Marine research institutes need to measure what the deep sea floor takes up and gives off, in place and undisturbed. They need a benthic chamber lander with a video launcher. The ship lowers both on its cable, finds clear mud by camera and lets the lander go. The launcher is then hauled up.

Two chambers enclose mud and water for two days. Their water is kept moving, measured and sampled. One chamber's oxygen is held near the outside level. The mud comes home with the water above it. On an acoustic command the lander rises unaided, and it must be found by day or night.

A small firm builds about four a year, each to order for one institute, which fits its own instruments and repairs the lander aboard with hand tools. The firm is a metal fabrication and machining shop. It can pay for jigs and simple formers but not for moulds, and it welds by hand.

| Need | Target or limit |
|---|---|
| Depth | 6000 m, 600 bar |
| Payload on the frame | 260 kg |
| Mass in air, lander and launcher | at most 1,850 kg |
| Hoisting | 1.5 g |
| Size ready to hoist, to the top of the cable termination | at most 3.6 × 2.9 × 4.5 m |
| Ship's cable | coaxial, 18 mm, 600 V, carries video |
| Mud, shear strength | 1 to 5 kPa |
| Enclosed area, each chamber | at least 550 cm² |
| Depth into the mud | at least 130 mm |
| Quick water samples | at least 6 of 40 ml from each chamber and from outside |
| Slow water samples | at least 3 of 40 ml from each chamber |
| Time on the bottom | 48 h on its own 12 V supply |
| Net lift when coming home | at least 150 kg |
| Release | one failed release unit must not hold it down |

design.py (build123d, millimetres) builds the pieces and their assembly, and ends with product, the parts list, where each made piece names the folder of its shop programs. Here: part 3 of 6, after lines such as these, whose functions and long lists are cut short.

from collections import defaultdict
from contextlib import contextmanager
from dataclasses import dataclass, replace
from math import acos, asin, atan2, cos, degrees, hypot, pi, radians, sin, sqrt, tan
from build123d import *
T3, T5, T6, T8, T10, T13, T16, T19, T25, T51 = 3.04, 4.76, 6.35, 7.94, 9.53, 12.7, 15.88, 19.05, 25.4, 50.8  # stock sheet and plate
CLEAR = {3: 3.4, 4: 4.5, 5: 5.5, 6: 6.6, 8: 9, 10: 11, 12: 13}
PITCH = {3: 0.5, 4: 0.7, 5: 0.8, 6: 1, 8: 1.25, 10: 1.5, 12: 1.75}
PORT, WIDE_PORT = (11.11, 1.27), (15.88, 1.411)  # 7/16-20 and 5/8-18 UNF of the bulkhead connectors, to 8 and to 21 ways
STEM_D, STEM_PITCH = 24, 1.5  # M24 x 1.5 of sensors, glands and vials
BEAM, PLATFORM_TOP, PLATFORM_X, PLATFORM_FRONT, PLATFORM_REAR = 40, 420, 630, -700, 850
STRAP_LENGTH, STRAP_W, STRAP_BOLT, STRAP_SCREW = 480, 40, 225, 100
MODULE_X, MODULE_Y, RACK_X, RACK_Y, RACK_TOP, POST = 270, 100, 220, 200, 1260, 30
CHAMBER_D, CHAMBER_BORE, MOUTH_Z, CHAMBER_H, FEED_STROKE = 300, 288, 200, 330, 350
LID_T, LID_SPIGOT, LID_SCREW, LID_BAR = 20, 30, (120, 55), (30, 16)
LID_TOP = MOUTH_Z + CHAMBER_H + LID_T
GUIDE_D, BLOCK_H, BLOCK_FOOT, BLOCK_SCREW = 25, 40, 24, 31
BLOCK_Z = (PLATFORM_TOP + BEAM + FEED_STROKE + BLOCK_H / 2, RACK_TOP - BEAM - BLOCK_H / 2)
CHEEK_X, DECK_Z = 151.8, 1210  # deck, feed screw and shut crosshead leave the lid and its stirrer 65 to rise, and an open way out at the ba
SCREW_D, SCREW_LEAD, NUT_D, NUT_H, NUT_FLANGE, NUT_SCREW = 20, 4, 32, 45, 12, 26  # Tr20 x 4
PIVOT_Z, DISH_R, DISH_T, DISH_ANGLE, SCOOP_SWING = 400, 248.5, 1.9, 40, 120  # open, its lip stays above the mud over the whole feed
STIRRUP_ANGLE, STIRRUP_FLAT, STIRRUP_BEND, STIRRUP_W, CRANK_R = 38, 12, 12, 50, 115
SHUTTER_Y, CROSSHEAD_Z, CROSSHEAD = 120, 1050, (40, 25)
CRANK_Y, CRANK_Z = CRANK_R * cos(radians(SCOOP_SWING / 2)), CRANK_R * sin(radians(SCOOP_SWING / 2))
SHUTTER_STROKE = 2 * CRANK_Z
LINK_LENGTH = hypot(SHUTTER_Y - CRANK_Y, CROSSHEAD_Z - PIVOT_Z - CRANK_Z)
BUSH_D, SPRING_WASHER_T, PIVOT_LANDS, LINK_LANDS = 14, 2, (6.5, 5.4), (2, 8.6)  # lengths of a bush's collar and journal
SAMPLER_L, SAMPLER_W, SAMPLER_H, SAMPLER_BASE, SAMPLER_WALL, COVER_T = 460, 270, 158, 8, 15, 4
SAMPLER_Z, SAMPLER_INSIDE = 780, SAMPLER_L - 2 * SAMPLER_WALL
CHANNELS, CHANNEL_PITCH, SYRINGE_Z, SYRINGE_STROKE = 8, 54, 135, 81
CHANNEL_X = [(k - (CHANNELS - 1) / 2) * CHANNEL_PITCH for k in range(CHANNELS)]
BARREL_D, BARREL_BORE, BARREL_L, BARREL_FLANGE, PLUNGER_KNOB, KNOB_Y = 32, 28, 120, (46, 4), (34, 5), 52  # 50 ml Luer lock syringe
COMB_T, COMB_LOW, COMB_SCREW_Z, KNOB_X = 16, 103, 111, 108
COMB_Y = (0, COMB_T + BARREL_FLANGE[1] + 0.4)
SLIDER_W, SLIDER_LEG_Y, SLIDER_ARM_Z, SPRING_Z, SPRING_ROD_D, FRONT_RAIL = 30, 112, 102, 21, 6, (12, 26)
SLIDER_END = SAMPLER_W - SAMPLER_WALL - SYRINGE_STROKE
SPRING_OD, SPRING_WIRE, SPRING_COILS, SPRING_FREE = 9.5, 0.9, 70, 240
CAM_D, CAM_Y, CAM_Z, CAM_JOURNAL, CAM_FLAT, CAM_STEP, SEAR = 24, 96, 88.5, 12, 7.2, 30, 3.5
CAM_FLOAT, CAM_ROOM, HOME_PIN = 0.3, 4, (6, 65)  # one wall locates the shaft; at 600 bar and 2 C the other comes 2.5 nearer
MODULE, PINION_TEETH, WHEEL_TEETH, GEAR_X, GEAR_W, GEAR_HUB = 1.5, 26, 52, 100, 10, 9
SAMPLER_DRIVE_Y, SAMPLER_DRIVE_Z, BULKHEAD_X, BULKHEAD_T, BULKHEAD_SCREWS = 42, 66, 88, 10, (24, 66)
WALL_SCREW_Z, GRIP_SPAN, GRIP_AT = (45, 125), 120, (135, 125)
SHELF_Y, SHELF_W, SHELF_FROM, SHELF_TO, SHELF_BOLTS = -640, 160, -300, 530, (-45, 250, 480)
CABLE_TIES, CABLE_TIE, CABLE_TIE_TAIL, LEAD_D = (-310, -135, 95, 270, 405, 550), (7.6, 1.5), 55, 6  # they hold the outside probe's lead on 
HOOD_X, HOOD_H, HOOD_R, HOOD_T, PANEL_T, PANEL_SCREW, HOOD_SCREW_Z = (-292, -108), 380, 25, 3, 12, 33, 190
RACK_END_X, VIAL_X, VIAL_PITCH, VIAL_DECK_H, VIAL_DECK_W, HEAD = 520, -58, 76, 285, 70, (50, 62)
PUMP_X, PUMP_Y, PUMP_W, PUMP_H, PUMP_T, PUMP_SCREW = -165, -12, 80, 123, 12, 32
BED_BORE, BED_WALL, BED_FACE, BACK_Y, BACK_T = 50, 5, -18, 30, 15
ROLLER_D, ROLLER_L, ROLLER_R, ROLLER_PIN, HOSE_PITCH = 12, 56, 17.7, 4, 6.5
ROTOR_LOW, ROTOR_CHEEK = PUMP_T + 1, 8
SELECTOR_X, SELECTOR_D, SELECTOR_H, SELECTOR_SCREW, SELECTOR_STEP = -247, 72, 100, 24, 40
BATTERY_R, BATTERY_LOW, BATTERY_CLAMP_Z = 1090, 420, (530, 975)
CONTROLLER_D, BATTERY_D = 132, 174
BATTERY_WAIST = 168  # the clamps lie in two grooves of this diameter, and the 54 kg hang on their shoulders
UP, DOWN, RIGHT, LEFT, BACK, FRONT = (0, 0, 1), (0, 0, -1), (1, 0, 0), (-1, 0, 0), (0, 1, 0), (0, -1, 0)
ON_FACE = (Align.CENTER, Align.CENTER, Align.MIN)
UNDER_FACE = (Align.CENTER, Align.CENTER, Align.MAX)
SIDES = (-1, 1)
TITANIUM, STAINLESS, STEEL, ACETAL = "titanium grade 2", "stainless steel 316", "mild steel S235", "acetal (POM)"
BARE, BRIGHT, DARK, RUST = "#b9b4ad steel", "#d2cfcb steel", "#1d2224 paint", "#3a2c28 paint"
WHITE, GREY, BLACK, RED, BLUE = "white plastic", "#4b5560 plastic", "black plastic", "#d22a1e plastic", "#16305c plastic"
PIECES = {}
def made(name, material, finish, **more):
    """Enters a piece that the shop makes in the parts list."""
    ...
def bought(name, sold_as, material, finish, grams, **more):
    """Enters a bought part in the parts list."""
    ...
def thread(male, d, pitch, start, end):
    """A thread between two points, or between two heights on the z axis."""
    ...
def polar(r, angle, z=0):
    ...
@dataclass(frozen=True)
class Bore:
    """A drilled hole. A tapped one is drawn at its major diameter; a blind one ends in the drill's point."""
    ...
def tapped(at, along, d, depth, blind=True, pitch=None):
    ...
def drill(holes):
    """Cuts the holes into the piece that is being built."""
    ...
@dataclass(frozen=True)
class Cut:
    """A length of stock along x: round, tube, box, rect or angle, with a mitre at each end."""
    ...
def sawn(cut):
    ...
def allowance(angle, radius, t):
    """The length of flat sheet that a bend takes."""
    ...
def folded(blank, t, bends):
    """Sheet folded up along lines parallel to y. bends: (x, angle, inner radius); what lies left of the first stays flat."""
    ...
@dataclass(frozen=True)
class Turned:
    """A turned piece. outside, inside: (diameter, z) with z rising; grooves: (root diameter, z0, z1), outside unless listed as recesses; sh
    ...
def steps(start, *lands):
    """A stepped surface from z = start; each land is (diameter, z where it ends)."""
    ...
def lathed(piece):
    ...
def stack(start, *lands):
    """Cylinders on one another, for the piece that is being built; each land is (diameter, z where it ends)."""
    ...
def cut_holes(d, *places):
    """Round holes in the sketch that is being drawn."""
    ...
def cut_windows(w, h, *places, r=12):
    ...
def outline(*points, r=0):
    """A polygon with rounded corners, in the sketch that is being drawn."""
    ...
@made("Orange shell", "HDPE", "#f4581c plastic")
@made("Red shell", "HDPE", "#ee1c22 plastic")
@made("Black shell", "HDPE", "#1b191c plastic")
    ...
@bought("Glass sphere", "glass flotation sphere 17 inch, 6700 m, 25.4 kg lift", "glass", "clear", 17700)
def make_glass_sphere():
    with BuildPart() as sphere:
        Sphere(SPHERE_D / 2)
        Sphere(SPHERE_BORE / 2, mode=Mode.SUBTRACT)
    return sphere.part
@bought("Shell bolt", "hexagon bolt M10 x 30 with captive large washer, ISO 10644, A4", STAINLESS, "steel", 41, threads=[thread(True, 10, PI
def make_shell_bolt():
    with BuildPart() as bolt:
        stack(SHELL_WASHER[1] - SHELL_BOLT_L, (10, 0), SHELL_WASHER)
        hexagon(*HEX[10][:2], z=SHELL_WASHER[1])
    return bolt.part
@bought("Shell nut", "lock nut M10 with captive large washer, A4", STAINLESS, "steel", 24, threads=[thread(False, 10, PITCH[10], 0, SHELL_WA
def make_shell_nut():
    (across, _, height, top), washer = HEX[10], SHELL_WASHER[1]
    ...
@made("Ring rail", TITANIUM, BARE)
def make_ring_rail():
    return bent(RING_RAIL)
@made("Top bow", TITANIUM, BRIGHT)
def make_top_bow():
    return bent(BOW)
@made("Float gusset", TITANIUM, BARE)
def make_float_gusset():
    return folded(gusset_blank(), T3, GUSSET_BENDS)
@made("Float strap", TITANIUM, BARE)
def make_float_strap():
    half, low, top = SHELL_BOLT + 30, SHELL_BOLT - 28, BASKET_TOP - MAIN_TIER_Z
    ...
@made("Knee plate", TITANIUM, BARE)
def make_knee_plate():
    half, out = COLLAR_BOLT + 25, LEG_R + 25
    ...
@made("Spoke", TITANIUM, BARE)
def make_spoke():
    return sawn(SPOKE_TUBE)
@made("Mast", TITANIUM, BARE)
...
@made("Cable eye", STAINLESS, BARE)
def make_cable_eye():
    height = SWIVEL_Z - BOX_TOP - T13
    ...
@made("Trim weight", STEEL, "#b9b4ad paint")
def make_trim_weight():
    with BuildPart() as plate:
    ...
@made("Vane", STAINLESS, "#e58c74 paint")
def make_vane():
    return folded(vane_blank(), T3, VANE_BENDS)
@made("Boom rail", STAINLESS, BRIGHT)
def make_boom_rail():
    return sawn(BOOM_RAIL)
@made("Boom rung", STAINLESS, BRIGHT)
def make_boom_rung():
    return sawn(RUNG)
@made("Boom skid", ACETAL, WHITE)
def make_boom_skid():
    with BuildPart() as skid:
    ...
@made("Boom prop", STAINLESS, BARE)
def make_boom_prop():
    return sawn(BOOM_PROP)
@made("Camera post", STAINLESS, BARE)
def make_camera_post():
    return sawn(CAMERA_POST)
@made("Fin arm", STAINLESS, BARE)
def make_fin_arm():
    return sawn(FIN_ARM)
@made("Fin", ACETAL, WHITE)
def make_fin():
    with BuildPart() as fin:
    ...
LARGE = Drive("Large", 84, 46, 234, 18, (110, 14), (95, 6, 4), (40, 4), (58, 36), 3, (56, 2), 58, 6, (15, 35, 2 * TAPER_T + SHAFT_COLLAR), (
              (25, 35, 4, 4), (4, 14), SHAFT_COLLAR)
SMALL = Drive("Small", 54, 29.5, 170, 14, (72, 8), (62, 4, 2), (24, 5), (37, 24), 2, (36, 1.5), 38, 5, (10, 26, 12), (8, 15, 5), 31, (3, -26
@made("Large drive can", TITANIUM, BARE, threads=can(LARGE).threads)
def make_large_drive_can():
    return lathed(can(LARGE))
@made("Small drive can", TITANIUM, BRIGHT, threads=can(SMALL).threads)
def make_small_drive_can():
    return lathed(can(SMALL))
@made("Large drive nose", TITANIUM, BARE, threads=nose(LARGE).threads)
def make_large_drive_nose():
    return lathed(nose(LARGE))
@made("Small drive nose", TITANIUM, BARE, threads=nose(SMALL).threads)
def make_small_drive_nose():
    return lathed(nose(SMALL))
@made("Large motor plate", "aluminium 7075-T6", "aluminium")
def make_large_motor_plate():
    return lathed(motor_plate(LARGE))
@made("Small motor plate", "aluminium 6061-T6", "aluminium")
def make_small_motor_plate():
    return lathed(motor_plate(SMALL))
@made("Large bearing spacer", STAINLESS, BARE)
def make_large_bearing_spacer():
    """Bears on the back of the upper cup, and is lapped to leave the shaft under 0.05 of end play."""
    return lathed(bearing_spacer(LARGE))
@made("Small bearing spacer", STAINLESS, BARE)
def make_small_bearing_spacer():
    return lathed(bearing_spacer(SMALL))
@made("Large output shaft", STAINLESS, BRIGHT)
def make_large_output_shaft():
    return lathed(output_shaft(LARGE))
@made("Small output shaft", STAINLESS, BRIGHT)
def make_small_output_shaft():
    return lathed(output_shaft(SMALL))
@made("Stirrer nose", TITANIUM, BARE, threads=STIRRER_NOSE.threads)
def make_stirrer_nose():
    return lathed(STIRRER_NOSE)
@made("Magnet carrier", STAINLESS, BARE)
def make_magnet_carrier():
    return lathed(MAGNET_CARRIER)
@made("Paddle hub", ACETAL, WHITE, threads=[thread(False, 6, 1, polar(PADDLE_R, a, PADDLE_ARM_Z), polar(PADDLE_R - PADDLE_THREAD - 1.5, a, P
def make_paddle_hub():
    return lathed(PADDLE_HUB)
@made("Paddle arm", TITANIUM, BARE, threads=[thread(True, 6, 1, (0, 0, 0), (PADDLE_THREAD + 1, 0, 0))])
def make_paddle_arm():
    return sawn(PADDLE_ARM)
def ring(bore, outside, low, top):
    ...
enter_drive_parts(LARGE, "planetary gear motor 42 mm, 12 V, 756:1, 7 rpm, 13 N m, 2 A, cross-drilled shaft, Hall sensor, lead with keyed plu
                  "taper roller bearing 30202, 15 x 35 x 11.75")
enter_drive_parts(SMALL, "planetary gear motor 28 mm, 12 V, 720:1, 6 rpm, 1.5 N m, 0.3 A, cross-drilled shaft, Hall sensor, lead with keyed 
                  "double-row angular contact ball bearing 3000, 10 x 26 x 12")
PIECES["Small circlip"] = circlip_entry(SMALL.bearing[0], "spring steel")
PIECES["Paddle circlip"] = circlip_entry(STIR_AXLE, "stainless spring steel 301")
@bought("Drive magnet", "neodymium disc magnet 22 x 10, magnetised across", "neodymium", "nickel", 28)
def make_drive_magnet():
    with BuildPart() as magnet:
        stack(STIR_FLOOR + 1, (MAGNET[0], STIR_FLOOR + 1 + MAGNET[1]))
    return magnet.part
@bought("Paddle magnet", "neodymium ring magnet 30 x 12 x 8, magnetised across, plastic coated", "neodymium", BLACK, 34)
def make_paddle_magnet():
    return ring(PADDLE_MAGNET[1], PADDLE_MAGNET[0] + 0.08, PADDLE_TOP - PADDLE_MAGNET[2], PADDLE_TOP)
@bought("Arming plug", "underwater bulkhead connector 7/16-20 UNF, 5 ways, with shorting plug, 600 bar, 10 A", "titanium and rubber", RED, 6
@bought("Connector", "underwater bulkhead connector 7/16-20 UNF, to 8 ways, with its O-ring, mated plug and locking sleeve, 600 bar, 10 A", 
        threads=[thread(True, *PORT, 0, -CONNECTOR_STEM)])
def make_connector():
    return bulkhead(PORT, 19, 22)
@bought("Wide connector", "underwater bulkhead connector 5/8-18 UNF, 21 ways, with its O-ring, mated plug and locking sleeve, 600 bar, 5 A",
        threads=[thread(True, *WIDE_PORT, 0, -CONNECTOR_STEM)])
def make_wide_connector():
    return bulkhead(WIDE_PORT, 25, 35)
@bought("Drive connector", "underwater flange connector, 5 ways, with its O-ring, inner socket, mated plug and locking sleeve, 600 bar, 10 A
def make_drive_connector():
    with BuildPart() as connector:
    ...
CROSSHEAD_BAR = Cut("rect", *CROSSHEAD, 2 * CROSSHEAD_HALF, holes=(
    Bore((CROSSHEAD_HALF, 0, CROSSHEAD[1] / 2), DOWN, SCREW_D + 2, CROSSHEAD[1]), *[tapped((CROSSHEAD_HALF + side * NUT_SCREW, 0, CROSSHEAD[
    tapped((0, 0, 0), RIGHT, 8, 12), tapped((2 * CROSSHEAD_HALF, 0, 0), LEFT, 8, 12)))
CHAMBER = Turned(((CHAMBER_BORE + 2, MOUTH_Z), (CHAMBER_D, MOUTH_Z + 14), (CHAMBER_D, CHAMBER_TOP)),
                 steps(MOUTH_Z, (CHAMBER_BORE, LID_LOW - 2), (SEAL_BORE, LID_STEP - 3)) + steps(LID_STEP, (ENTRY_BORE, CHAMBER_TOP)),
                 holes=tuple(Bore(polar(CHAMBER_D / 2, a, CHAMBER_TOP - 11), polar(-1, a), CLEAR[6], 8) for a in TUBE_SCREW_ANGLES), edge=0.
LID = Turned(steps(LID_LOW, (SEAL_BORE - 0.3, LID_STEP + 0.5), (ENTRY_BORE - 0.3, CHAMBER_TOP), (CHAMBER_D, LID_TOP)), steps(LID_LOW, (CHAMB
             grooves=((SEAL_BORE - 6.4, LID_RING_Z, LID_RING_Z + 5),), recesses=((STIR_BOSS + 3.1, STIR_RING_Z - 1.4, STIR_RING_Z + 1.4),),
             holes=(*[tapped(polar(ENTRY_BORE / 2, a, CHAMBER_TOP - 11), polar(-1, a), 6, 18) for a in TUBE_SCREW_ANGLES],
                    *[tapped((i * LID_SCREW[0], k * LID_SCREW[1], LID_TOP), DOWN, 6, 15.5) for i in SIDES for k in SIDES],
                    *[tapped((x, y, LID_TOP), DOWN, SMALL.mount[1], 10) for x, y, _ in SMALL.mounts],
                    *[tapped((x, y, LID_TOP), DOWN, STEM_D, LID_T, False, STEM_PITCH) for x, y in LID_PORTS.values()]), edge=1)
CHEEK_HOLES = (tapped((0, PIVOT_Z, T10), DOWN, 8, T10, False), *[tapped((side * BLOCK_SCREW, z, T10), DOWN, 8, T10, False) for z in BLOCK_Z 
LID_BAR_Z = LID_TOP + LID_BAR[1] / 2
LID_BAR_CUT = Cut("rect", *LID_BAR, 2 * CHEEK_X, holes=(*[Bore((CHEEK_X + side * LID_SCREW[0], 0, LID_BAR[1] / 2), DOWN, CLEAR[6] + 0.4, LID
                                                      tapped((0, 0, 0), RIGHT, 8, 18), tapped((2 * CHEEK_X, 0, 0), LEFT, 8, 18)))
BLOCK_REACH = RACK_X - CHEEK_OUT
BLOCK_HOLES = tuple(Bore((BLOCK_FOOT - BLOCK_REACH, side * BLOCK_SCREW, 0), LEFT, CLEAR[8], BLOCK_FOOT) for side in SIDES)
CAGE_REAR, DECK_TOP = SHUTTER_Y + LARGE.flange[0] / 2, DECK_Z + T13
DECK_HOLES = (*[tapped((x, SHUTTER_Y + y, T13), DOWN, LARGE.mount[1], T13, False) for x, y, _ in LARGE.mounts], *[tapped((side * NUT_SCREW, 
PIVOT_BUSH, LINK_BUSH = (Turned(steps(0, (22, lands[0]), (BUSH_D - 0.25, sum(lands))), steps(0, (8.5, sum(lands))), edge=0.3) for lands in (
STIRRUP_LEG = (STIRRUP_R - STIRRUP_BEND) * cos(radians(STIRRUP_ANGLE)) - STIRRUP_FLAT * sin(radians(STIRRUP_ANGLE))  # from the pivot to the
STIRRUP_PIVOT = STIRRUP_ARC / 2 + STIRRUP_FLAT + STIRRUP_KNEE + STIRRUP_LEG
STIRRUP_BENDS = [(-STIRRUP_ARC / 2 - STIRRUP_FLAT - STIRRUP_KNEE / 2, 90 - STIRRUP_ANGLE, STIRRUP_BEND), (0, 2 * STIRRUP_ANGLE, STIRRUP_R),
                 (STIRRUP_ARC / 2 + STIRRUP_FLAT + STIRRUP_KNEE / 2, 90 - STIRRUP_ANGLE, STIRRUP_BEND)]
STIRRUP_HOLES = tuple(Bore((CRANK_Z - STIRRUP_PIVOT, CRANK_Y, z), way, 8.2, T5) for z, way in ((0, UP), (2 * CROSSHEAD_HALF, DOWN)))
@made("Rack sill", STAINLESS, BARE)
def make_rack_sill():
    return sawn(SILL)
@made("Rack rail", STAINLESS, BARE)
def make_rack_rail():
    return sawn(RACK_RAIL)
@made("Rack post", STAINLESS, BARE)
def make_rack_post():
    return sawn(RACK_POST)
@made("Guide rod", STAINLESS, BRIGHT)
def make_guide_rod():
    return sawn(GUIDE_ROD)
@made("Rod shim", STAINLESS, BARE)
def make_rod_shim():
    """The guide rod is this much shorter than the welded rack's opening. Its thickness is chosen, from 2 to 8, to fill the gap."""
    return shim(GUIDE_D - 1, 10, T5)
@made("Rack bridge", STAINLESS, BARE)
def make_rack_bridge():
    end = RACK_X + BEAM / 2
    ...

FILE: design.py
@made("Carriage cheek", TITANIUM, BARE)
def make_carriage_cheek():
    """Narrow above the pivot, where crank and dish swing past it."""
    front, waist, top = -LID_SCREW[1] - 25, CRANK_Y - 18, DECK_TOP + 8
    with BuildPart() as cheek:
        with BuildSketch():
            outline((-24, PIVOT_Z - 24), (24, PIVOT_Z - 24), (waist, PIVOT_Z + CRANK_Z + 18), (-front, LID_TOP - 10), (CAGE_REAR, CROSSHEAD_Z - SHUTTER_STROKE - 50), (CAGE_REAR, top), (-50, top),
                    (-50, BLOCK_Z[0] + 60), (front, LID_TOP + 40), (front, LID_TOP - 10), r=10)
            cut_windows(CROSSHEAD[0] + 3, CROSSHEAD[1] + SHUTTER_STROKE + 0.2, (SHUTTER_Y, CROSSHEAD_Z - SHUTTER_STROKE / 2), r=1)
            cut_holes(CLEAR[8], *[(side * LID_SCREW[1], LID_BAR_Z) for side in SIDES])
            cut_windows(110, 170, (15, LID_TOP + 145), r=25)
            cut_windows(95, 280, (25, sum(BLOCK_Z) / 2), r=25)
        extrude(amount=T10)
        drill(CHEEK_HOLES)
    return cheek.part


@made("Lid bar", TITANIUM, BARE)
def make_lid_bar():
    """Unscrews from the cheeks and stays on the lid, which lifts off a full tube that stands on the shut scoop, and slides out backward."""
    return sawn(LID_BAR_CUT)


@made("Nut deck", TITANIUM, BARE)
def make_nut_deck():
    """Rests on the flange of the feed's nut, and carries the shutter's drive."""
    with BuildPart() as deck:
        with BuildSketch():
            outline((-CHEEK_X, -46), (CHEEK_X, -46), (CHEEK_X, CAGE_REAR), (-CHEEK_X, CAGE_REAR))
            cut_holes(NUT_D + 1, (0, 0))
            with Locations((0, SHUTTER_Y)):
                Circle(LARGE.boss[0] / 2 + 0.2, mode=Mode.SUBTRACT)
                SlotCenterToCenter(2 * NUT_SCREW, 10, mode=Mode.SUBTRACT)  # a driver reaches the screws of the shutter's nut through its ends
            cut_windows(55, 80, *[(side * 100, SHUTTER_Y - 10) for side in SIDES])
        extrude(amount=T13)
        drill(DECK_HOLES)
    return deck.part

@made("Guide block", ACETAL, WHITE)
def make_guide_block():
    foot, half, nose_r = BLOCK_FOOT - BLOCK_REACH, BLOCK_SCREW + 12, GUIDE_D / 2 + 6
    with BuildPart() as block:
        with BuildSketch() as plan:
            outline((-BLOCK_REACH, -half), (foot, -half), (foot, -nose_r + 2), (0, -nose_r), (0, nose_r), (foot, nose_r - 2), (foot, half), (-BLOCK_REACH, half))
            Circle(nose_r)
            fillet([v for v in plan.vertices() if abs(v.X - foot) < 0.01 and abs(v.Y) < half - 1], 5.5)
            cut_holes(GUIDE_D + 0.4, (0, 0))
        extrude(amount=BLOCK_H / 2, both=True)
        drill(BLOCK_HOLES)
    return block.part


@made("Crosshead", STAINLESS, BARE)
def make_crosshead():
    return sawn(CROSSHEAD_BAR)


@made("Shutter link", TITANIUM, BARE)
def make_shutter_link():
    with BuildPart() as link:
        with BuildSketch():
            SlotCenterPoint((LINK_LENGTH / 2, 0), (0, 0), 32)
            cut_holes(BUSH_D, (0, 0), (LINK_LENGTH, 0))
        extrude(amount=T8)  # pushed with 1.5 kN, it would buckle at 4.5
    return link.part


@made("Pivot bush", "phosphor bronze", "bronze")
def make_pivot_bush():
    return lathed(PIVOT_BUSH)


@made("Link bush", "phosphor bronze", "bronze")
def make_link_bush():
    return lathed(LINK_BUSH)


def stirrup_blank():
    with BuildSketch() as blank:
        SlotCenterToCenter(2 * STIRRUP_PIVOT, STIRRUP_W)
        for side in SIDES:
            crank, pivot = (side * (STIRRUP_PIVOT - CRANK_Z), CRANK_Y), (side * STIRRUP_PIVOT, 0)
            outline((pivot[0] + side * 10, 18), (crank[0] + side * 10, CRANK_Y + 13), (crank[0] - side * 14, CRANK_Y + 8), (side * (STIRRUP_PIVOT - STIRRUP_LEG + 40), 18))
            with Locations(crank):
                Circle(17)
            cut_holes(BUSH_D, pivot)
    return blank.sketch


@made("Scoop stirrup", TITANIUM, BARE)
def make_scoop_stirrup():
    with BuildPart() as stirrup:
        add(folded(stirrup_blank(), T5, STIRRUP_BENDS))
        drill(STIRRUP_HOLES)
    return stirrup.part


@made("Scoop dish", TITANIUM, BARE)
def make_scoop_dish():
    """The shutter: a round mouth lies on a sphere, so this cap closes it all round."""
    with BuildPart() as dish:
        with BuildSketch(Plane.XZ):
            with Locations((0, DISH_R)):
                Circle(DISH_R + DISH_T)
                Circle(DISH_R, mode=Mode.SUBTRACT)
            Polygon((0, DISH_R), (0, -DISH_R), (2 * DISH_R * tan(radians(DISH_ANGLE)), -DISH_R), align=None, mode=Mode.INTERSECT)
        revolve(axis=Axis.Z)
    return dish.part


@made("Chamber tube", "PC", "clear")
def make_chamber_tube():
    return lathed(CHAMBER)


@made("Chamber lid", ACETAL, WHITE)
def make_chamber_lid():
    return lathed(LID)


FEED_SCREW_L = RACK_TOP + T16 - (DECK_Z - NUT_FLANGE - FEED_STROKE - 2)
SHUTTER_SCREW_L = DECK_TOP - (CROSSHEAD_Z - SHUTTER_STROKE + CROSSHEAD[1] / 2 - 8)


def make_lead_screw(length):
    """Tr20 x 4, its upper end bored and cross-drilled for the drive's shaft."""
    with BuildPart() as screw:
        stack(-length, (SCREW_D - 3, 2 - length), (SCREW_D, -10))
        with Locations((0, 0, -LARGE.reach)):
            Cylinder(LARGE.seal[0] / 2, LARGE.reach, align=ON_FACE, mode=Mode.SUBTRACT)
        drill([Bore((SCREW_D / 2, 0, LARGE.pin[1]), LEFT, LARGE.pin[0], SCREW_D)])
    return screw.part


def make_lead_nut():
    with BuildPart() as nut:
        with BuildSketch():
            SlotOverall(2 * NUT_SCREW + 20, 36)
            cut_holes(CLEAR[6], *[(side * NUT_SCREW, 0) for side in SIDES])
        extrude(amount=NUT_FLANGE)
        stack(0, (NUT_D, NUT_H))
        Cylinder(SCREW_D / 2 + 0.1, NUT_H, align=ON_FACE, mode=Mode.SUBTRACT)
    return nut.part


for axis, length in (("Feed", FEED_SCREW_L), ("Shutter", SHUTTER_SCREW_L)):
    sold_as = f"lead screw Tr20 x 4, {length - 10:.0f} long, stainless, end machined, with acetal flange nut"
    PIECES[f"{axis} screw"] = {"bought": sold_as, "material": STAINLESS, "finish": BRIGHT, "grams": round(2 * length)}
    PIECES[f"{axis} nut"] = {"bought": sold_as, "material": ACETAL, "finish": WHITE, "grams": 55}

STEM = [thread(True, STEM_D, STEM_PITCH, 0, -18)]


def stem_part(head, tip):
    """A fitting that screws into an M24 x 1.5 port and seals under its head. head: (diameter, top) upward; tip: the same downward."""
    with BuildPart() as fitting:
        stack(0, *head)
        stack(0, (STEM_D, -18), *tip)
    return fitting.part


SENSOR_H = 95


@bought("Oxygen optode", "oxygen optode, 6000 m, 5 to 14 V, RS-232", "titanium", "#c9c4bb steel", 280, threads=STEM)
def make_oxygen_optode():
    return stem_part(((36, 60), (22, 85), (10, SENSOR_H)), ((20, -50),))


@bought("Conductivity sensor", "conductivity and temperature sensor, 6000 m, 5 to 14 V, RS-232", "titanium", BLUE, 240, threads=STEM)
def make_conductivity_sensor():
    with BuildPart() as sensor:
        add(stem_part(((36, 60), (22, 85), (10, SENSOR_H)), ((21, -60),)))
        drill([Bore((0, 11, -46), FRONT, 10, 22)])
    return sensor.part


OUTSIDE_OPTODE_L = 250


@bought("Outside optode", "oxygen and pH probe, 6000 m, 5 to 14 V, RS-232", ACETAL, WHITE, 450, threads=STEM)
def make_outside_optode():
    return stem_part(((32, 12), (28, OUTSIDE_OPTODE_L)), ((16, -40),))


@bought("Vent valve", "non-return valve M24 x 1.5, 16 mm bore, acetal", ACETAL, GREY, 40, threads=STEM)
def make_vent_valve():
    with BuildPart() as valve:
        add(stem_part(((34, 8), (28, 30), (38, 36)), ()))
        with Locations((0, 0, -18)):
            Cylinder(8, 44, align=ON_FACE, mode=Mode.SUBTRACT)
        drill([Bore((0, 15, 20), FRONT, 10, 30)])
    return valve.part


GLAND_H, HOSE_D = 24, 3
GLAND_WAYS = {"Hose gland": [polar(7, 45 * k) for k in range(CHANNELS)], "Twin gland": [polar(5, 90 + 180 * k) for k in range(2)]}


def gland(name):
    with BuildPart() as fitting:
        add(stem_part(((32, 7), (28, GLAND_H)), ()))
        drill([Bore((x, y, GLAND_H), DOWN, HOSE_D + 0.2, GLAND_H + 18) for x, y, _ in GLAND_WAYS[name]])
    return fitting.part


@bought("Hose gland", "gland M24 x 1.5 with an eight-hole insert for 3 mm tube", "PA6", GREY, 25, threads=STEM)
def make_hose_gland():
    return gland("Hose gland")


@bought("Twin gland", "gland M24 x 1.5 with a two-hole insert for 3 mm tube", "PA6", GREY, 25, threads=STEM)
def make_twin_gland():
    return gland("Twin gland")


@bought("Gland pin", "barbed blanking pin for a 3 mm gland insert", "PA6", RED, 0.3)
def make_gland_pin():
    with BuildPart() as pin:
        stack(-20, (HOSE_D + 0.28, 0), (HOSE_D + 1, 4))
    return pin.part


# ---------------------------------------------------------------- syringe sampler
INSIDE_HALF, WALL_MID = SAMPLER_INSIDE / 2, REAR_SAMPLER_X[1]
REAR_Y = SAMPLER_W - SAMPLER_WALL
BASE_SCREWS = [(side * WALL_MID, SAMPLER_W / 2 + k * STRAP_SCREW) for side in SIDES for k in SIDES]
WALL_SCREWS = [*[(y + COMB_T / 2, COMB_SCREW_Z) for y in COMB_Y], (FRONT_RAIL[0] / 2, SPRING_Z), *[(REAR_Y + SAMPLER_WALL / 2, z) for z in WALL_SCREW_Z]]
GRIP_SCREWS = [(GRIP_AT[0] + side * GRIP_SPAN / 2, GRIP_AT[1]) for side in SIDES]
BASE_HOLES = (*[Bore((x, y, SAMPLER_BASE), DOWN, CLEAR[6], SAMPLER_BASE) for x, y in BASE_SCREWS],
              *[Bore((BULKHEAD_X + BULKHEAD_T / 2, y, SAMPLER_BASE), DOWN, CLEAR[5], SAMPLER_BASE) for y in BULKHEAD_SCREWS])
END_WALL_HOLES = (*[Bore((y, z, SAMPLER_WALL), DOWN, CLEAR[5], SAMPLER_WALL) for y, z in WALL_SCREWS], *[Bore((y, z, SAMPLER_WALL), DOWN, CLEAR[6], SAMPLER_WALL) for y, z in GRIP_SCREWS],
                  Bore((CAM_Y, CAM_Z, SAMPLER_WALL), DOWN, CAM_JOURNAL, SAMPLER_WALL, reamed=True), Bore((SAMPLER_DRIVE_Y, SAMPLER_DRIVE_Z, SAMPLER_WALL), DOWN, 24, SAMPLER_WALL),
                  *[tapped((SAMPLER_W / 2 + side * STRAP_SCREW, SAMPLER_BASE, SAMPLER_WALL / 2), BACK, 6, 17.5) for side in SIDES])


def end_holes(half, t, heights, depth=13):
    """M5 in both ends of a plate that lies in the xy plane."""
    return tuple(tapped((side * half, z, t / 2), (-side, 0, 0), 5, depth) for side in SIDES for z in heights)


COMB_HOLES = (*end_holes(INSIDE_HALF, COMB_T, [COMB_SCREW_Z]),
              *[tapped((side * KNOB_X, SAMPLER_H, COMB_T / 2), FRONT, 5, 13.5) for side in SIDES])
FRONT_RAIL_HOLES = (*end_holes(INSIDE_HALF, FRONT_RAIL[0], [SPRING_Z]), *[Bore((x, SPRING_Z, FRONT_RAIL[0]), DOWN, SPRING_ROD_D + 0.2, FRONT_RAIL[0]) for x in CHANNEL_X])
REAR_WALL_HOLES = (*end_holes(INSIDE_HALF, SAMPLER_WALL, WALL_SCREW_Z), *[tapped((x, SPRING_Z, SAMPLER_WALL), DOWN, SPRING_ROD_D, SAMPLER_WALL, False) for x in CHANNEL_X])
SAMPLER_DRIVE = Pos(BULKHEAD_X, SAMPLER_DRIVE_Y, SAMPLER_DRIVE_Z) * Rot(0, -90, 0)
BULKHEAD_HOLES = (*[tapped((SAMPLER_DRIVE_Y + y, SAMPLER_DRIVE_Z + x, BULKHEAD_T), DOWN, SMALL.mount[1], BULKHEAD_T, False) for x, y, _ in SMALL.mounts],
                  *[tapped((y, SAMPLER_BASE, BULKHEAD_T / 2), BACK, 5, 13.5) for y in BULKHEAD_SCREWS])
SEAR_Z = CAM_Z + CAM_D / 2 - SEAR
SEAR_Y = CAM_Y - sqrt((CAM_D / 2) ** 2 - (SEAR_Z - CAM_Z) ** 2)
KNOB_SLOT, SLIDER_HEAD = (KNOB_Y, KNOB_Y + 7), (KNOB_Y - 6, KNOB_Y + 17)
SLIDER_HOLES = (Bore((SLIDER_LEG_Y, SPRING_Z, 0), RIGHT, SPRING_ROD_D + 0.3, SLIDER_END - SLIDER_LEG_Y), tapped((SLIDER_HEAD[1], SYRINGE_Z, 0), LEFT, 5, SLIDER_HEAD[1] - KNOB_SLOT[1], False))
PLUNGER_NECK = 14
WHEEL_D, WHEEL_T, WHEEL_THREAD = 40, 12, 12
SPRING_ROD = Cut("round", SPRING_ROD_D, 0, SAMPLER_W - 3 + WHEEL_THREAD)
SPRING_ROD_THREAD = 16
WHEEL_HOLES = (tapped((0, 0, WHEEL_T), DOWN, SPRING_ROD_D, WHEEL_T, False),)
GEAR_PIN_X = GEAR_X + GEAR_W + GEAR_HUB / 2
CAM_NOTCH, CAM_END = SLIDER_W + 6, SAMPLER_L / 2 + CAM_FLOAT / 2
CENTRE_LINE = degrees(atan2(SAMPLER_DRIVE_Y - CAM_Y, CAM_Z - SAMPLER_DRIVE_Z))
MESH = (CENTRE_LINE * (1 + PINION_TEETH / WHEEL_TEETH) + 180 - 180 / WHEEL_TEETH) % (360 / WHEEL_TEETH)  # the wheel's turn on its shaft that brings a gap to the pinion's tooth
HOME_ANGLE = 180 + CENTRE_LINE + degrees(asin((SMALL.can_d + HOME_PIN[0] + 0.1) / (MODULE * (PINION_TEETH + WHEEL_TEETH))))  # wound back to here, the pin meets the drive's can
CAMSHAFT = Turned(steps(-SAMPLER_L / 2, (CAM_JOURNAL - 0.15, CAM_ROOM - INSIDE_HALF), (CAM_D, INSIDE_HALF - CAM_FLOAT / 2), (CAM_JOURNAL - 0.15, CAM_END)),
                  holes=(Bore(polar(CAM_D / 2, MESH, GEAR_PIN_X), polar(-1, MESH), 4, CAM_D, reamed=True), Bore(polar(CAM_D / 2, HOME_ANGLE), polar(-1, HOME_ANGLE), HOME_PIN[0], CAM_D, reamed=True),
                         tapped((0, 0, CAM_END), DOWN, 6, 16)))
CAM_ANGLES = [CAM_STEP * (k + 1) for k in range(CHANNELS)]  # turn of the shaft at which each cam trips its sear


@made("Sampler base", "PVC", GREY)
def make_sampler_base():
    with BuildPart() as base:
        Box(SAMPLER_L, SAMPLER_W, SAMPLER_BASE, align=(Align.CENTER, Align.MIN, Align.MIN))
        drill(BASE_HOLES)
    return base.part


def upright(x0, x1, z0, z1, t, holes):
    """A plain rectangular wall, drawn flat."""
    with BuildPart() as wall:
        with Locations((x0, z0, 0)):
            Box(x1 - x0, z1 - z0, t, align=Align.MIN)
        drill(holes)
    return wall.part


@made("Sampler end wall", "PVC", GREY)
def make_sampler_end_wall():
    return upright(0, SAMPLER_W, SAMPLER_BASE, SAMPLER_H, SAMPLER_WALL, END_WALL_HOLES)


@made("Sampler rear wall", "PVC", GREY)
def make_sampler_rear_wall():
    return upright(-INSIDE_HALF, INSIDE_HALF, SAMPLER_BASE, SAMPLER_H, SAMPLER_WALL, REAR_WALL_HOLES)

@made("Sampler front rail", "PVC", GREY)
def make_sampler_front_rail():
    return upright(-INSIDE_HALF, INSIDE_HALF, SAMPLER_BASE, SAMPLER_BASE + FRONT_RAIL[1], FRONT_RAIL[0], FRONT_RAIL_HOLES)


@made("Syringe comb", ACETAL, WHITE)
def make_syringe_comb():
    with BuildPart() as comb:
        with BuildSketch():
            outline((-INSIDE_HALF, COMB_LOW), (INSIDE_HALF, COMB_LOW), (INSIDE_HALF, SAMPLER_H), (-INSIDE_HALF, SAMPLER_H))
            with Locations(*[(x, SYRINGE_Z + BARREL_D / 2) for x in CHANNEL_X]):
                SlotCenterToCenter(BARREL_D, BARREL_D + 0.2, rotation=90, mode=Mode.SUBTRACT)
        extrude(amount=COMB_T)
        drill(COMB_HOLES)
    return comb.part


@made("Sampler cover", "acrylic", "clear")
def make_sampler_cover():
    with BuildPart() as cover:
        with BuildSketch():
            RectangleRounded(SAMPLER_L, SAMPLER_W, 3, align=(Align.CENTER, Align.MIN))
            cut_holes(CLEAR[5] + 0.5, *[(side * KNOB_X, COMB_T / 2) for side in SIDES])
        extrude(amount=COVER_T)
    return cover.part


@made("Drive bulkhead", ACETAL, WHITE)
def make_drive_bulkhead():
    with BuildPart() as bulkhead:
        with BuildSketch():
            outline((FRONT_RAIL[0] + 1, SAMPLER_BASE), (78, SAMPLER_BASE), (78, SEAR_Z - 3), (68, COMB_LOW - 2), (FRONT_RAIL[0] + 1, COMB_LOW - 2), r=2)
            cut_holes(SMALL.boss[0] + 0.1, (SAMPLER_DRIVE_Y, SAMPLER_DRIVE_Z))
        extrude(amount=BULKHEAD_T)
        drill(BULKHEAD_HOLES)
    return bulkhead.part


def slider_side():
    """Foot on the spring rod, leg, arm over the camshaft with its sear, and the head that grips the plunger's knob."""
    (front, back), slot, top, arm = SLIDER_HEAD, KNOB_SLOT, SYRINGE_Z + 10, SLIDER_ARM_Z + 14
    low, foot, leg, floor = SAMPLER_BASE + 3, SPRING_Z + 10, SLIDER_LEG_Y + 18, SYRINGE_Z - PLUNGER_KNOB[0] / 2 - 1
    with BuildSketch() as side:
        outline((SLIDER_LEG_Y, low), (SLIDER_END, low), (SLIDER_END, foot), (leg, foot + 18), (leg, arm), (back, arm), (back, top), (slot[1], top), (slot[1], floor - 2), (slot[0], floor - 2),
                (slot[0], top), (front, top), (front, SLIDER_ARM_Z), (SEAR_Y - 16, SLIDER_ARM_Z), (SEAR_Y - 6, SEAR_Z), (SEAR_Y, SEAR_Z), (SEAR_Y, SLIDER_ARM_Z + 3.5), (SLIDER_LEG_Y, SLIDER_ARM_Z + 3.5))
        for corner, radius in (((leg, foot + 18), 8), ((back, arm), 5), ((SLIDER_LEG_Y, SLIDER_ARM_Z + 3.5), 3.3), ((SEAR_Y, SLIDER_ARM_Z + 3.5), 3.3),
                               ((slot[0], floor - 2), 3.3), ((slot[1], floor - 2), 3.3), ((SEAR_Y - 16, SLIDER_ARM_Z), 8)):
            fillet(side.vertices().sort_by_distance((*corner, 0))[0], radius)
    return side.sketch


@made("Plunger slider", ACETAL, WHITE)
def make_plunger_slider():
    with BuildPart() as slider:
        extrude(slider_side(), amount=SLIDER_W / 2, both=True)
        with BuildSketch(Plane.YZ.offset(KNOB_Y)):
            with Locations((SYRINGE_Z + PLUNGER_NECK / 2, 0)):
                SlotCenterToCenter(PLUNGER_NECK, PLUNGER_NECK + 1)
        extrude(amount=-10, mode=Mode.SUBTRACT)
        drill(SLIDER_HOLES)
    return slider.part


@made("Spring rod", STAINLESS, BRIGHT, threads=[thread(True, SPRING_ROD_D, 1, (a, 0, 0), (b, 0, 0)) for a, b in ((0, WHEEL_THREAD + 3), (SPRING_ROD.length, SPRING_ROD.length - SPRING_ROD_THREAD))])
def make_spring_rod():
    return sawn(SPRING_ROD)


@made("Rod wheel", ACETAL, WHITE, threads=[thread(False, SPRING_ROD_D, 1, WHEEL_T, 0)])
def make_rod_wheel():
    with BuildPart() as wheel:
        with BuildSketch():
            Circle(WHEEL_D / 2)
            with PolarLocations(WHEEL_D / 2 + 2, 10):
                Circle(4, mode=Mode.SUBTRACT)
        extrude(amount=WHEEL_T)
        drill(WHEEL_HOLES)
    return wheel.part


SPRING_FITTED = SLIDER_LEG_Y - FRONT_RAIL[0]


@made("Plunger spring", "stainless spring steel 301", BRIGHT)
def make_plunger_spring():
    return ring(SPRING_OD - 2 * SPRING_WIRE, SPRING_OD, 0, SPRING_FITTED)


@made("Camshaft", TITANIUM, BRIGHT)
def make_camshaft():
    with BuildPart() as shaft:
        with Locations(Rot(0, 0, 180 - (CAM_ANGLES[0] + CAM_ANGLES[-1]) / 2)):
            add(lathed(Turned(CAMSHAFT.outside)))
        drill(CAMSHAFT.holes)
        for k, angle in enumerate(CAM_ANGLES):  # a cam that has tripped stays open, so that a slow plunger can't jam the shaft
            with Locations(*[Rot(0, 0, -angle) * Pos(CAM_FLAT, 0, z) for z in CHANNEL_X[:k + 1]]):
                Box(CAM_D, CAM_D, CAM_NOTCH, align=(Align.MIN, Align.CENTER, Align.CENTER), mode=Mode.SUBTRACT)
    return shaft.part


BACKLASH = 0.2


def gear_blank(teeth, bore, hub, pin):
    return Turned(steps(0, (MODULE * (teeth + 2), GEAR_W), (hub, GEAR_W + GEAR_HUB)), steps(0, (bore, GEAR_W + GEAR_HUB)), holes=(Bore((hub / 2, 0, GEAR_W + GEAR_HUB / 2), LEFT, pin, hub),), edge=0.3)


PINION, CAM_WHEEL = gear_blank(PINION_TEETH, SMALL.seal[0], 20, SMALL.pin[0]), gear_blank(WHEEL_TEETH, CAM_D + 0.1, 36, 4)


def spur_gear(blank, teeth):
    """Involute teeth of 20 degrees, one of them on the x axis."""
    pitch_r = MODULE * teeth / 2
    base_r, root_r, tip_r = pitch_r * cos(radians(20)), pitch_r - 1.25 * MODULE, pitch_r + MODULE + 0.3

    def half_gap(r):
        rolled = acos(min(base_r / r, 1))
        return degrees((pi * MODULE / 2 + BACKLASH) / (2 * pitch_r) + tan(rolled) - rolled - tan(radians(20)) + radians(20))

    start = max(base_r, root_r + 0.3 * MODULE)
    with BuildSketch() as gap:
        with BuildLine():
            for side in SIDES:
                ThreePointArc(*[polar(r, side * half_gap(r)) for r in (start, (start + tip_r) / 2, tip_r)])
            Line(polar(tip_r, -half_gap(tip_r)), polar(tip_r, half_gap(tip_r)))
            foot = half_gap(start) - degrees(0.25 * MODULE / root_r)
            Polyline(polar(start, -half_gap(start)), polar(root_r, -foot), polar(root_r, foot), polar(start, half_gap(start)))
        make_face()
    with BuildPart() as gear:
        add(lathed(blank))
        with BuildSketch():
            with PolarLocations(0, teeth, 180 / teeth):
                add(gap.sketch)
        extrude(amount=GEAR_W, mode=Mode.SUBTRACT)
    return gear.part


@made("Drive pinion", ACETAL, BLACK)
def make_drive_pinion():
    return spur_gear(PINION, PINION_TEETH)


@made("Camshaft gear", ACETAL, WHITE)
def make_camshaft_gear():
    return spur_gear(CAM_WHEEL, WHEEL_TEETH)


SYRINGE = "glass syringe 50 ml with Luer lock"
LUER_L = 16


@bought("Syringe barrel", SYRINGE, "glass", "clear", 70)
def make_syringe_barrel():
    with BuildPart() as barrel:
        stack(BARREL_FLANGE[1], (BARREL_FLANGE[0], 0), (BARREL_D, -BARREL_L), (9, -BARREL_L - LUER_L))
        with Locations((0, 0, 4 - BARREL_L)):
            Cylinder(BARREL_BORE / 2, BARREL_L, align=ON_FACE, mode=Mode.SUBTRACT)
            Cylinder(1, LUER_L + 4, align=UNDER_FACE, mode=Mode.SUBTRACT)
    return barrel.part


@bought("Syringe plunger", SYRINGE, "glass", "#e9eef0 plastic", 75)
def make_syringe_plunger():
    knob = KNOB_Y - COMB_T
    with BuildPart() as plunger:
        stack(6 - BARREL_L, (BARREL_BORE - 0.1, knob - 12), (PLUNGER_NECK, knob), (PLUNGER_KNOB[0], knob + PLUNGER_KNOB[1]))
    return plunger.part


@bought("Cover knob", "ball knob 20 mm with stainless stud M5 x 16", "bakelite", "#8c1420 plastic", 9, threads=[thread(True, 5, 0.8, 0, -16)])
def make_cover_knob():
    with BuildPart() as knob:
        with Locations((0, 0, 8)):
            Sphere(10)
        split(bisect_by=Plane.XY)
        stack(0, (5, -16))
    return knob.part


@bought("Carrying handle", "bridge handle 120 mm, polyamide, tapped M6", "PA6", RED, 60, threads=[thread(False, 6, 1, (side * GRIP_SPAN / 2, 0, 0), (side * GRIP_SPAN / 2, 0, 12)) for side in SIDES])
def make_carrying_handle():
    half = GRIP_SPAN / 2
    with BuildPart() as handle:
        with BuildSketch(Plane.XZ):
            outline((-half - 10, 0), (-half + 10, 0), (-half + 16, 28), (half - 16, 28), (half - 10, 0), (half + 10, 0), (half + 8, 18), (half - 6, 40), (-half + 6, 40), (-half - 8, 18), r=2)
        extrude(amount=11, both=True)
        drill([Bore((side * half, 0, 0), UP, 6, 12) for side in SIDES])
    return handle.part


# ---------------------------------------------------------------- peristaltic pump and vial rack
HOSE_MID = ROTOR_LOW + ROTOR_CHEEK + ROLLER_L / 2
HOSE_Z = [HOSE_MID + (k - (CHANNELS - 1) / 2) * HOSE_PITCH for k in range(CHANNELS)]
PUMP_TUBE_D, PUMP_TUBE_BORE, TUBE_STOP = 3.6, 1.9, (6, 4)
BACK_OUT, DECK_LOW = BACK_Y + BACK_T, PUMP_H - PUMP_T
PUMP_TUBE_END = BACK_OUT + TUBE_STOP[1] + 6
HOSE_R = (BED_BORE - PUMP_TUBE_D) / 2
ROTOR_TOP = DECK_LOW - 1
PUMP_SCREWS = [(side * PUMP_SCREW, BACK_Y + BACK_T / 2) for side in SIDES]
PUMP_FOOT_HOLES = (Bore((0, 0, PUMP_T), DOWN, 10, PUMP_T, reamed=True), *[Bore((x, y, PUMP_T), DOWN, CLEAR[6], PUMP_T) for x, y in PUMP_SCREWS])
PUMP_DECK_HOLES = (*[tapped((x, y, PUMP_T), DOWN, SMALL.mount[1], PUMP_T, False) for x, y, _ in SMALL.mounts], *PUMP_FOOT_HOLES[1:])
TUBE_NOTCHES = tuple(Bore((side * HOSE_R, z, BACK_T), DOWN, PUMP_TUBE_D - 0.1, BACK_T) for side in SIDES for z in HOSE_Z)
PUMP_BACK_HOLES = (*[tapped((x, HOSE_MID, BACK_T), DOWN, 6, BACK_T, False) for x, _ in PUMP_SCREWS],
                   *[tapped((x, z, BACK_T / 2), way, 6, 15) for x, _ in PUMP_SCREWS for z, way in ((PUMP_T, BACK), (DECK_LOW, FRONT))])
BED_HOLES = tuple(Bore((x, BACK_Y, 0), FRONT, CLEAR[6], BACK_Y - BED_FACE) for x, _ in PUMP_SCREWS)
SELECTOR_PORT = (14, SELECTOR_D / 2 + 4)  # x and y of its barbs' ends
SELECTOR_INLET_Z, SELECTOR_FLOOR = [HOSE_Z[-1] + 2 * HOSE_PITCH + k * HOSE_PITCH for k in range(2)], SELECTOR_H - SMALL.reach - 10
ROLLER_SEATS = [polar(ROLLER_R, 120 * k + 30) for k in range(3)]
ROLLER_LOW = ROTOR_LOW + ROTOR_CHEEK
ROLLER_PIN_L = 70
ROTOR = Turned(steps(2, (9.7, ROTOR_LOW), (BED_BORE - 2, ROLLER_LOW + ROLLER_L + ROTOR_CHEEK + 1), (20, ROTOR_TOP)), steps(2, (0, PUMP_H - SMALL.reach - 1), (SMALL.seal[0], ROTOR_TOP)),
               grooves=((20, ROLLER_LOW, ROLLER_LOW + ROLLER_L + 1),),
               holes=(*[Bore((x, y, z), way, ROLLER_PIN, ROTOR_CHEEK, reamed=True) for x, y, _ in ROLLER_SEATS for z, way in ((ROTOR_LOW, UP), (ROLLER_LOW + ROLLER_L + ROTOR_CHEEK + 1, DOWN))],
                      Bore((10, 0, PUMP_H + SMALL.pin[1]), LEFT, SMALL.pin[0], 20)))
ROLLER = Turned(steps(0, (ROLLER_D, ROLLER_L)), steps(0, (ROLLER_PIN + 0.2, ROLLER_L)))
PANEL_X = (*HOOD_X, RACK_END_X)
VIAL_XS = [VIAL_X + k * VIAL_PITCH for k in range(CHANNELS)]
PANEL_HALF = SHELF_W / 2 - HOOD_T
DECK_SCREWS = [(side * 20, VIAL_DECK_H + PANEL_T / 2) for side in SIDES]
RACK_GRIP_H, OPTODE_AT = VIAL_DECK_H + 45, (-45, 90)
PANEL_FEET = tuple(tapped((side * PANEL_SCREW, 0, PANEL_T / 2), BACK, 6, 17) for side in SIDES)
PANEL_SIDES = tuple(tapped((side * PANEL_HALF, HOOD_SCREW_Z, PANEL_T / 2), (-side, 0, 0), 5, 14.5) for side in SIDES)
RACK_END_HOLES = (*[Bore((y, z, PANEL_T), DOWN, CLEAR[5], PANEL_T) for y, z in DECK_SCREWS], *[Bore((side * GRIP_SPAN / 2, RACK_GRIP_H, PANEL_T), DOWN, CLEAR[6], PANEL_T) for side in SIDES])
HOOD_LEAD_HOLE, HOSE_WAY_Y = (40, HOOD_H - 45), 57
HOOD_END_HOLES = PANEL_FEET + PANEL_SIDES + (Bore((*HOOD_LEAD_HOLE, PANEL_T), DOWN, 24, PANEL_T),)
HOOD_WALL_HOLES = PANEL_FEET + PANEL_SIDES + RACK_END_HOLES[:2]
OPEN_END_HOLES = PANEL_FEET + RACK_END_HOLES + (tapped((*OPTODE_AT, PANEL_T), DOWN, STEM_D, PANEL_T, False, STEM_PITCH),)
DECK_FROM, DECK_TO = HOOD_X[1] + PANEL_T / 2, RACK_END_X - PANEL_T / 2
VIAL_DECK_HOLES = (*[Bore((x, 0, PANEL_T), DOWN, STEM_D + 0.5, PANEL_T) for x in VIAL_XS], *[tapped((x, y, PANEL_T / 2), way, 5, 14.5) for x, way in ((DECK_FROM, RIGHT), (DECK_TO, LEFT)) for y, _ in DECK_SCREWS])
VIAL_SEAT, VIAL_CORD, VIAL_L = 22, 3, 130
VIAL_NECK = PANEL_T + VIAL_SEAT - 0.8 * VIAL_CORD  # with its shoulder against the deck, the rim squeezes the O-ring by a fifth
VIAL_HEAD = Turned(steps(0, (HEAD[0], HEAD[1])), steps(0, (STEM_D, VIAL_SEAT), (0, HEAD[1])), grooves=((HEAD[0] - 8, 34, 42),), recesses=((STEM_D + 1, 17, VIAL_SEAT),), threads=(thread(False, STEM_D, STEM_PITCH, 0, 17),),
                   holes=tuple(Bore((0, side * 6, HEAD[1]), DOWN, HOSE_D, HEAD[1] - VIAL_SEAT) for side in SIDES), edge=1.5)
HOOD_LEG, HOOD_ARC = HOOD_H - HOOD_R - 4, allowance(90, HOOD_R, HOOD_T)
HOOD_ROOF = 2 * (PANEL_HALF - HOOD_R)
HOOD_BENDS = [(HOOD_LEG + HOOD_ARC / 2, 90, HOOD_R), (HOOD_LEG + 1.5 * HOOD_ARC + HOOD_ROOF, 90, HOOD_R)]


@made("Front shelf", TITANIUM, BARE)
def make_front_shelf():
    rail = PLATFORM_FRONT - SHELF_Y
    with BuildPart() as shelf:
        with BuildSketch():
            outline((SHELF_FROM, -SHELF_W / 2), (SHELF_TO, -SHELF_W / 2), (SHELF_TO, SHELF_W / 2), (SHELF_FROM, SHELF_W / 2), r=6)
            cut_holes(CLEAR[8], *[(x, rail) for x in SHELF_BOLTS])
            cut_holes(CLEAR[6], *[(x, side * PANEL_SCREW) for x in PANEL_X for side in SIDES], *[(PUMP_X + x, PUMP_Y + y) for x, y in PUMP_SCREWS],
                      *[(SELECTOR_X + side * SELECTOR_SCREW, PUMP_Y) for side in SIDES])
            cut_windows(250, 64, (80, 22), (360, 22))
            cut_windows(CABLE_TIE[0] + 4, 2 * BEAM + 8, *[(x, -SHELF_W / 2) for x in CABLE_TIES if SHELF_FROM < x < SHELF_TO], r=2)  # room for the ties
        extrude(amount=T5)
    return shelf.part


@bought("Cable tie", "cable tie 7.6 x 300, nylon, 540 N", "PA6", BLACK, 3, flexible=True)
def make_cable_tie():
    """Drawn tight round a beam along x and a lead on its front; its tail hangs down."""
    (width, t), half = CABLE_TIE, BEAM / 2
    with BuildPart() as tie:
        with BuildSketch(Plane.YZ):
            for out, mode in ((t, Mode.ADD), (0, Mode.SUBTRACT)):
                with BuildSketch(mode=mode):
                    side, front = half + out, -half - LEAD_D - 0.5 - out
                    outline((side, side), (-side, side), (front, LEAD_D / 2), (front, -LEAD_D / 2), (-side, -side), (side, -side), r=2 + out)
        extrude(amount=width / 2, both=True)
        with Locations((0, 7 - half, -half - t / 2)):
            Box(width + 4, 10, 8, align=UNDER_FACE)
            Box(width, t, CABLE_TIE_TAIL, align=UNDER_FACE)
    return tie.part


def hood_panel(holes, slot=False):
    with BuildPart() as panel:
        with BuildSketch() as face:
            Rectangle(2 * PANEL_HALF, HOOD_H, align=(Align.CENTER, Align.MIN))
            fillet(face.vertices().group_by(Axis.Y)[-1], HOOD_R)
            if slot:
                cut_windows(26, 80, (HOSE_WAY_Y, HOSE_MID + 10), r=8)
        extrude(amount=PANEL_T)
        drill(holes)
    return panel.part


@made("Hood end", "PP", BLUE)
def make_hood_end():
    return hood_panel(HOOD_END_HOLES)


@made("Hood wall", "PP", BLUE)
def make_hood_wall():
    return hood_panel(HOOD_WALL_HOLES, True)


@made("Rack end", ACETAL, GREY)
def make_rack_end():
    with BuildPart() as end:
        with BuildSketch():
            RectangleRounded(2 * PANEL_HALF, RACK_GRIP_H + 20, 6, align=(Align.CENTER, Align.MIN))
            cut_windows(96, 140, (0, 195))
        extrude(amount=PANEL_T)
        drill(OPEN_END_HOLES)
    return end.part


def hood_blank():
    length, width = 2 * (HOOD_LEG + HOOD_ARC) + HOOD_ROOF, HOOD_X[1] - HOOD_X[0] + PANEL_T + 4
    with BuildSketch() as blank:
        RectangleRounded(length, width, 3, align=(Align.MIN, Align.CENTER))
        cut_holes(CLEAR[5], *[(x, side * (HOOD_X[1] - HOOD_X[0]) / 2) for x in (HOOD_SCREW_Z - 4, length - HOOD_SCREW_Z + 4) for side in SIDES])
    return blank.sketch


@made("Pump hood", "PP", BLUE)
def make_pump_hood():
    return folded(hood_blank(), HOOD_T, HOOD_BENDS)


@made("Vial deck", "PVC", GREY)
def make_vial_deck():
    return upright(DECK_FROM, DECK_TO, -VIAL_DECK_W / 2, VIAL_DECK_W / 2, PANEL_T, VIAL_DECK_HOLES)


@made("Vial head", ACETAL, WHITE)
def make_vial_head():
    return lathed(VIAL_HEAD)


@bought("Vial", "glass sample vial 50 ml with M24 x 1.5 neck", "glass", "clear", 60, threads=[thread(True, STEM_D, STEM_PITCH, VIAL_NECK, 0)])
def make_vial():
    with BuildPart() as vial:
        stack(-VIAL_L, (32, 0), (STEM_D, VIAL_NECK))
        with Locations((0, 0, 3 - VIAL_L)):
            Cylinder(13, VIAL_L - 6, align=ON_FACE, mode=Mode.SUBTRACT)
            Cylinder(9, VIAL_L + VIAL_NECK, align=ON_FACE, mode=Mode.SUBTRACT)
    return vial.part


def pump_plate(holes, pilot=0):
    with BuildPart() as plate:
        with BuildSketch():
            outline((-PUMP_W / 2, -SMALL.flange[0] / 2), (PUMP_W / 2, -SMALL.flange[0] / 2), (PUMP_W / 2, BACK_OUT), (-PUMP_W / 2, BACK_OUT), r=3)
            if pilot:
                cut_holes(pilot, (0, 0))
        extrude(amount=PUMP_T)
        drill(holes)
    return plate.part


@made("Pump foot", ACETAL, WHITE)
def make_pump_foot():
    return pump_plate(PUMP_FOOT_HOLES)


@made("Pump deck", ACETAL, WHITE)
def make_pump_deck():
    return pump_plate(PUMP_DECK_HOLES, SMALL.boss[0] + 0.1)


def pump_back_blank():
    with BuildPart() as back:
        with BuildSketch():
            outline((-PUMP_W / 2, PUMP_T), (PUMP_W / 2, PUMP_T), (PUMP_W / 2, DECK_LOW), (-PUMP_W / 2, DECK_LOW))
            cut_windows(2 * HOSE_R - 2, ROLLER_L + 4, (0, HOSE_MID), r=4)
        extrude(amount=BACK_T)
    return back.part


@made("Pump back", ACETAL, WHITE)
def make_pump_back():
    """Both ends of a tube go through its window and snap into their notches, with the tube's stops behind."""
    with BuildPart() as back:
        add(pump_back_blank())
        drill(TUBE_NOTCHES + PUMP_BACK_HOLES)
    return back.part


@made("Pump bed", ACETAL, WHITE)
def make_pump_bed():
    """Two screws draw it onto the tubes; with it off, they are laid round the rotor from the front."""
    with BuildPart() as bed:
        with BuildSketch() as plan:
            outline((-PUMP_W / 2, BED_FACE), (PUMP_W / 2, BED_FACE), (PUMP_W / 2, BACK_Y), (-PUMP_W / 2, BACK_Y))
            Circle(BED_BORE / 2 + BED_WALL)
            fillet([v for v in plan.vertices() if abs(v.Y - BED_FACE) < 0.01 and abs(v.X) < PUMP_W / 2 - 1], 7)
            with Locations((0, BACK_Y)):
                SlotCenterToCenter(2 * BACK_Y, BED_BORE, rotation=90, mode=Mode.SUBTRACT)
        extrude(amount=ROLLER_L / 2, both=True)
        drill(BED_HOLES)
    return bed.part


SELECTOR = "rotary selector valve, 2 inlets to 4 outlets each, one way open at a time, 40 degrees a step, with end stop, 0.4 N m"


@bought("Selector valve", SELECTOR, "PEEK", "#b8a888 plastic", 480,
        threads=[*[thread(False, 4, PITCH[4], (x, y, SELECTOR_H), (x, y, SELECTOR_H - 12)) for x, y, _ in SMALL.mounts], *[thread(False, 6, 1, (side * SELECTOR_SCREW, 0, 0), (side * SELECTOR_SCREW, 0, 18)) for side in SIDES]])
def make_selector_valve():
    with BuildPart() as valve:
        stack(0, (SELECTOR_D, SELECTOR_H))
        with Locations(*[Plane((SELECTOR_PORT[0], 0, z), z_dir=BACK) for z in HOSE_Z + SELECTOR_INLET_Z]):
            Cylinder(HOSE_D / 2, SELECTOR_PORT[1], align=ON_FACE)
        drill([Bore((0, 0, SELECTOR_H), DOWN, SMALL.boss[0] + 0.1, SELECTOR_H - SELECTOR_FLOOR), *[Bore((x, y, SELECTOR_H), DOWN, 4, 12) for x, y, _ in SMALL.mounts],
               *[Bore((side * SELECTOR_SCREW, 0, 0), UP, 6, 18) for side in SIDES]])
    return valve.part


@bought("Selector rotor", SELECTOR, "PEEK", "#b8a888 plastic", 20)
def make_selector_rotor():
    """Its socket is slotted for the cross pin of the drive's shaft."""
    top = SELECTOR_H - SMALL.boss[1] - 0.3
    with BuildPart() as rotor:
        stack(SELECTOR_FLOOR + 0.05, (SMALL.boss[0], top))
        drill([Bore((0, 0, top), DOWN, SMALL.seal[0] + 0.1, SMALL.reach - SMALL.boss[1] + 1)])
        with Locations((0, 0, SELECTOR_H + SMALL.pin[1] - 2.5)):
            Box(SMALL.boss[0], SMALL.pin[0] + 0.1, SMALL.reach, align=ON_FACE, mode=Mode.SUBTRACT)
    return rotor.part


@made("Pump rotor", ACETAL, BLACK)
def make_pump_rotor():
    return lathed(ROTOR)


@bought("Pump tube", "two-stop silicone pump tube 3.6 x 1.9, 165 between the stops", "silicone", "#e8e4d8 rubber", 1.8, tube=PUMP_TUBE_D)
def make_pump_tube():
    with BuildPart() as tube:
        with BuildLine() as path:
            Line((-HOSE_R, PUMP_TUBE_END), (-HOSE_R, 0))
            CenterArc((0, 0), HOSE_R, 180, 180)
            Line((HOSE_R, 0), (HOSE_R, PUMP_TUBE_END))
        with BuildSketch(Plane((-HOSE_R, PUMP_TUBE_END, 0), z_dir=FRONT)):
            Circle(PUMP_TUBE_D / 2)
            Circle(PUMP_TUBE_BORE / 2, mode=Mode.SUBTRACT)
        sweep(path=path.wire())
        with BuildSketch(Plane.XZ.offset(-BACK_OUT)):
            with Locations((-HOSE_R, 0), (HOSE_R, 0)):
                Circle(TUBE_STOP[0] / 2)
                Circle(PUMP_TUBE_BORE / 2, mode=Mode.SUBTRACT)
        extrude(amount=-TUBE_STOP[1])
    return tube.part


@made("Pump roller", ACETAL, WHITE)
def make_pump_roller():
    return lathed(ROLLER)


# ---------------------------------------------------------------- pressure tubes, controller and oxygen system
@dataclass(frozen=True)
class Housing:
    """A tube from z = 0 with a screwed cap and two O-rings at each end."""
    name: str
    d: float
    bore: float
    length: float
    cap: float
    ports: tuple  # x, y, thread
    grooves: tuple = ()

    @property
    def screws(self):
        return [polar((self.d + self.bore) / 4 + 0.5, 90 + 120 * k) for k in range(3)]


# Both tubes are 1.5 times their bore: 187 MPa at 600 bar, two thirds of the yield, and under 200 in the battery's grooves
CONTROLLER = Housing("Controller", CONTROLLER_D, 88, 400, 20, ((-24, -20, PORT), (-24, 20, WIDE_PORT), (24, -20, PORT), (24, 20, PORT)))
BATTERY = Housing("Battery", BATTERY_D, 116, 580, 25, tuple((side * 25, 0, PORT) for side in SIDES),
                  tuple((BATTERY_WAIST, z - BATTERY_LOW - BATTERY_CLAMP.t / 2 - 0.5, z - BATTERY_LOW + BATTERY_CLAMP.t / 2) for z in BATTERY_CLAMP_Z))
SPIGOT, SPIGOT_GROOVES, CHASSIS_SCREW = 22, (-8, -17), (8, 2)


def housing_tube(h):
    holes = tuple(tapped((x, way * y, z), (0, 0, -way), 5, 12) for x, y, _ in h.screws for z, way in ((0, -1), (h.length, 1)))
    return Turned(steps(0, (h.d, h.length)), steps(0, (h.bore, SPIGOT + 3), (h.bore - 2, h.length - SPIGOT - 3), (h.bore, h.length)), h.grooves, holes=holes, edge=1)
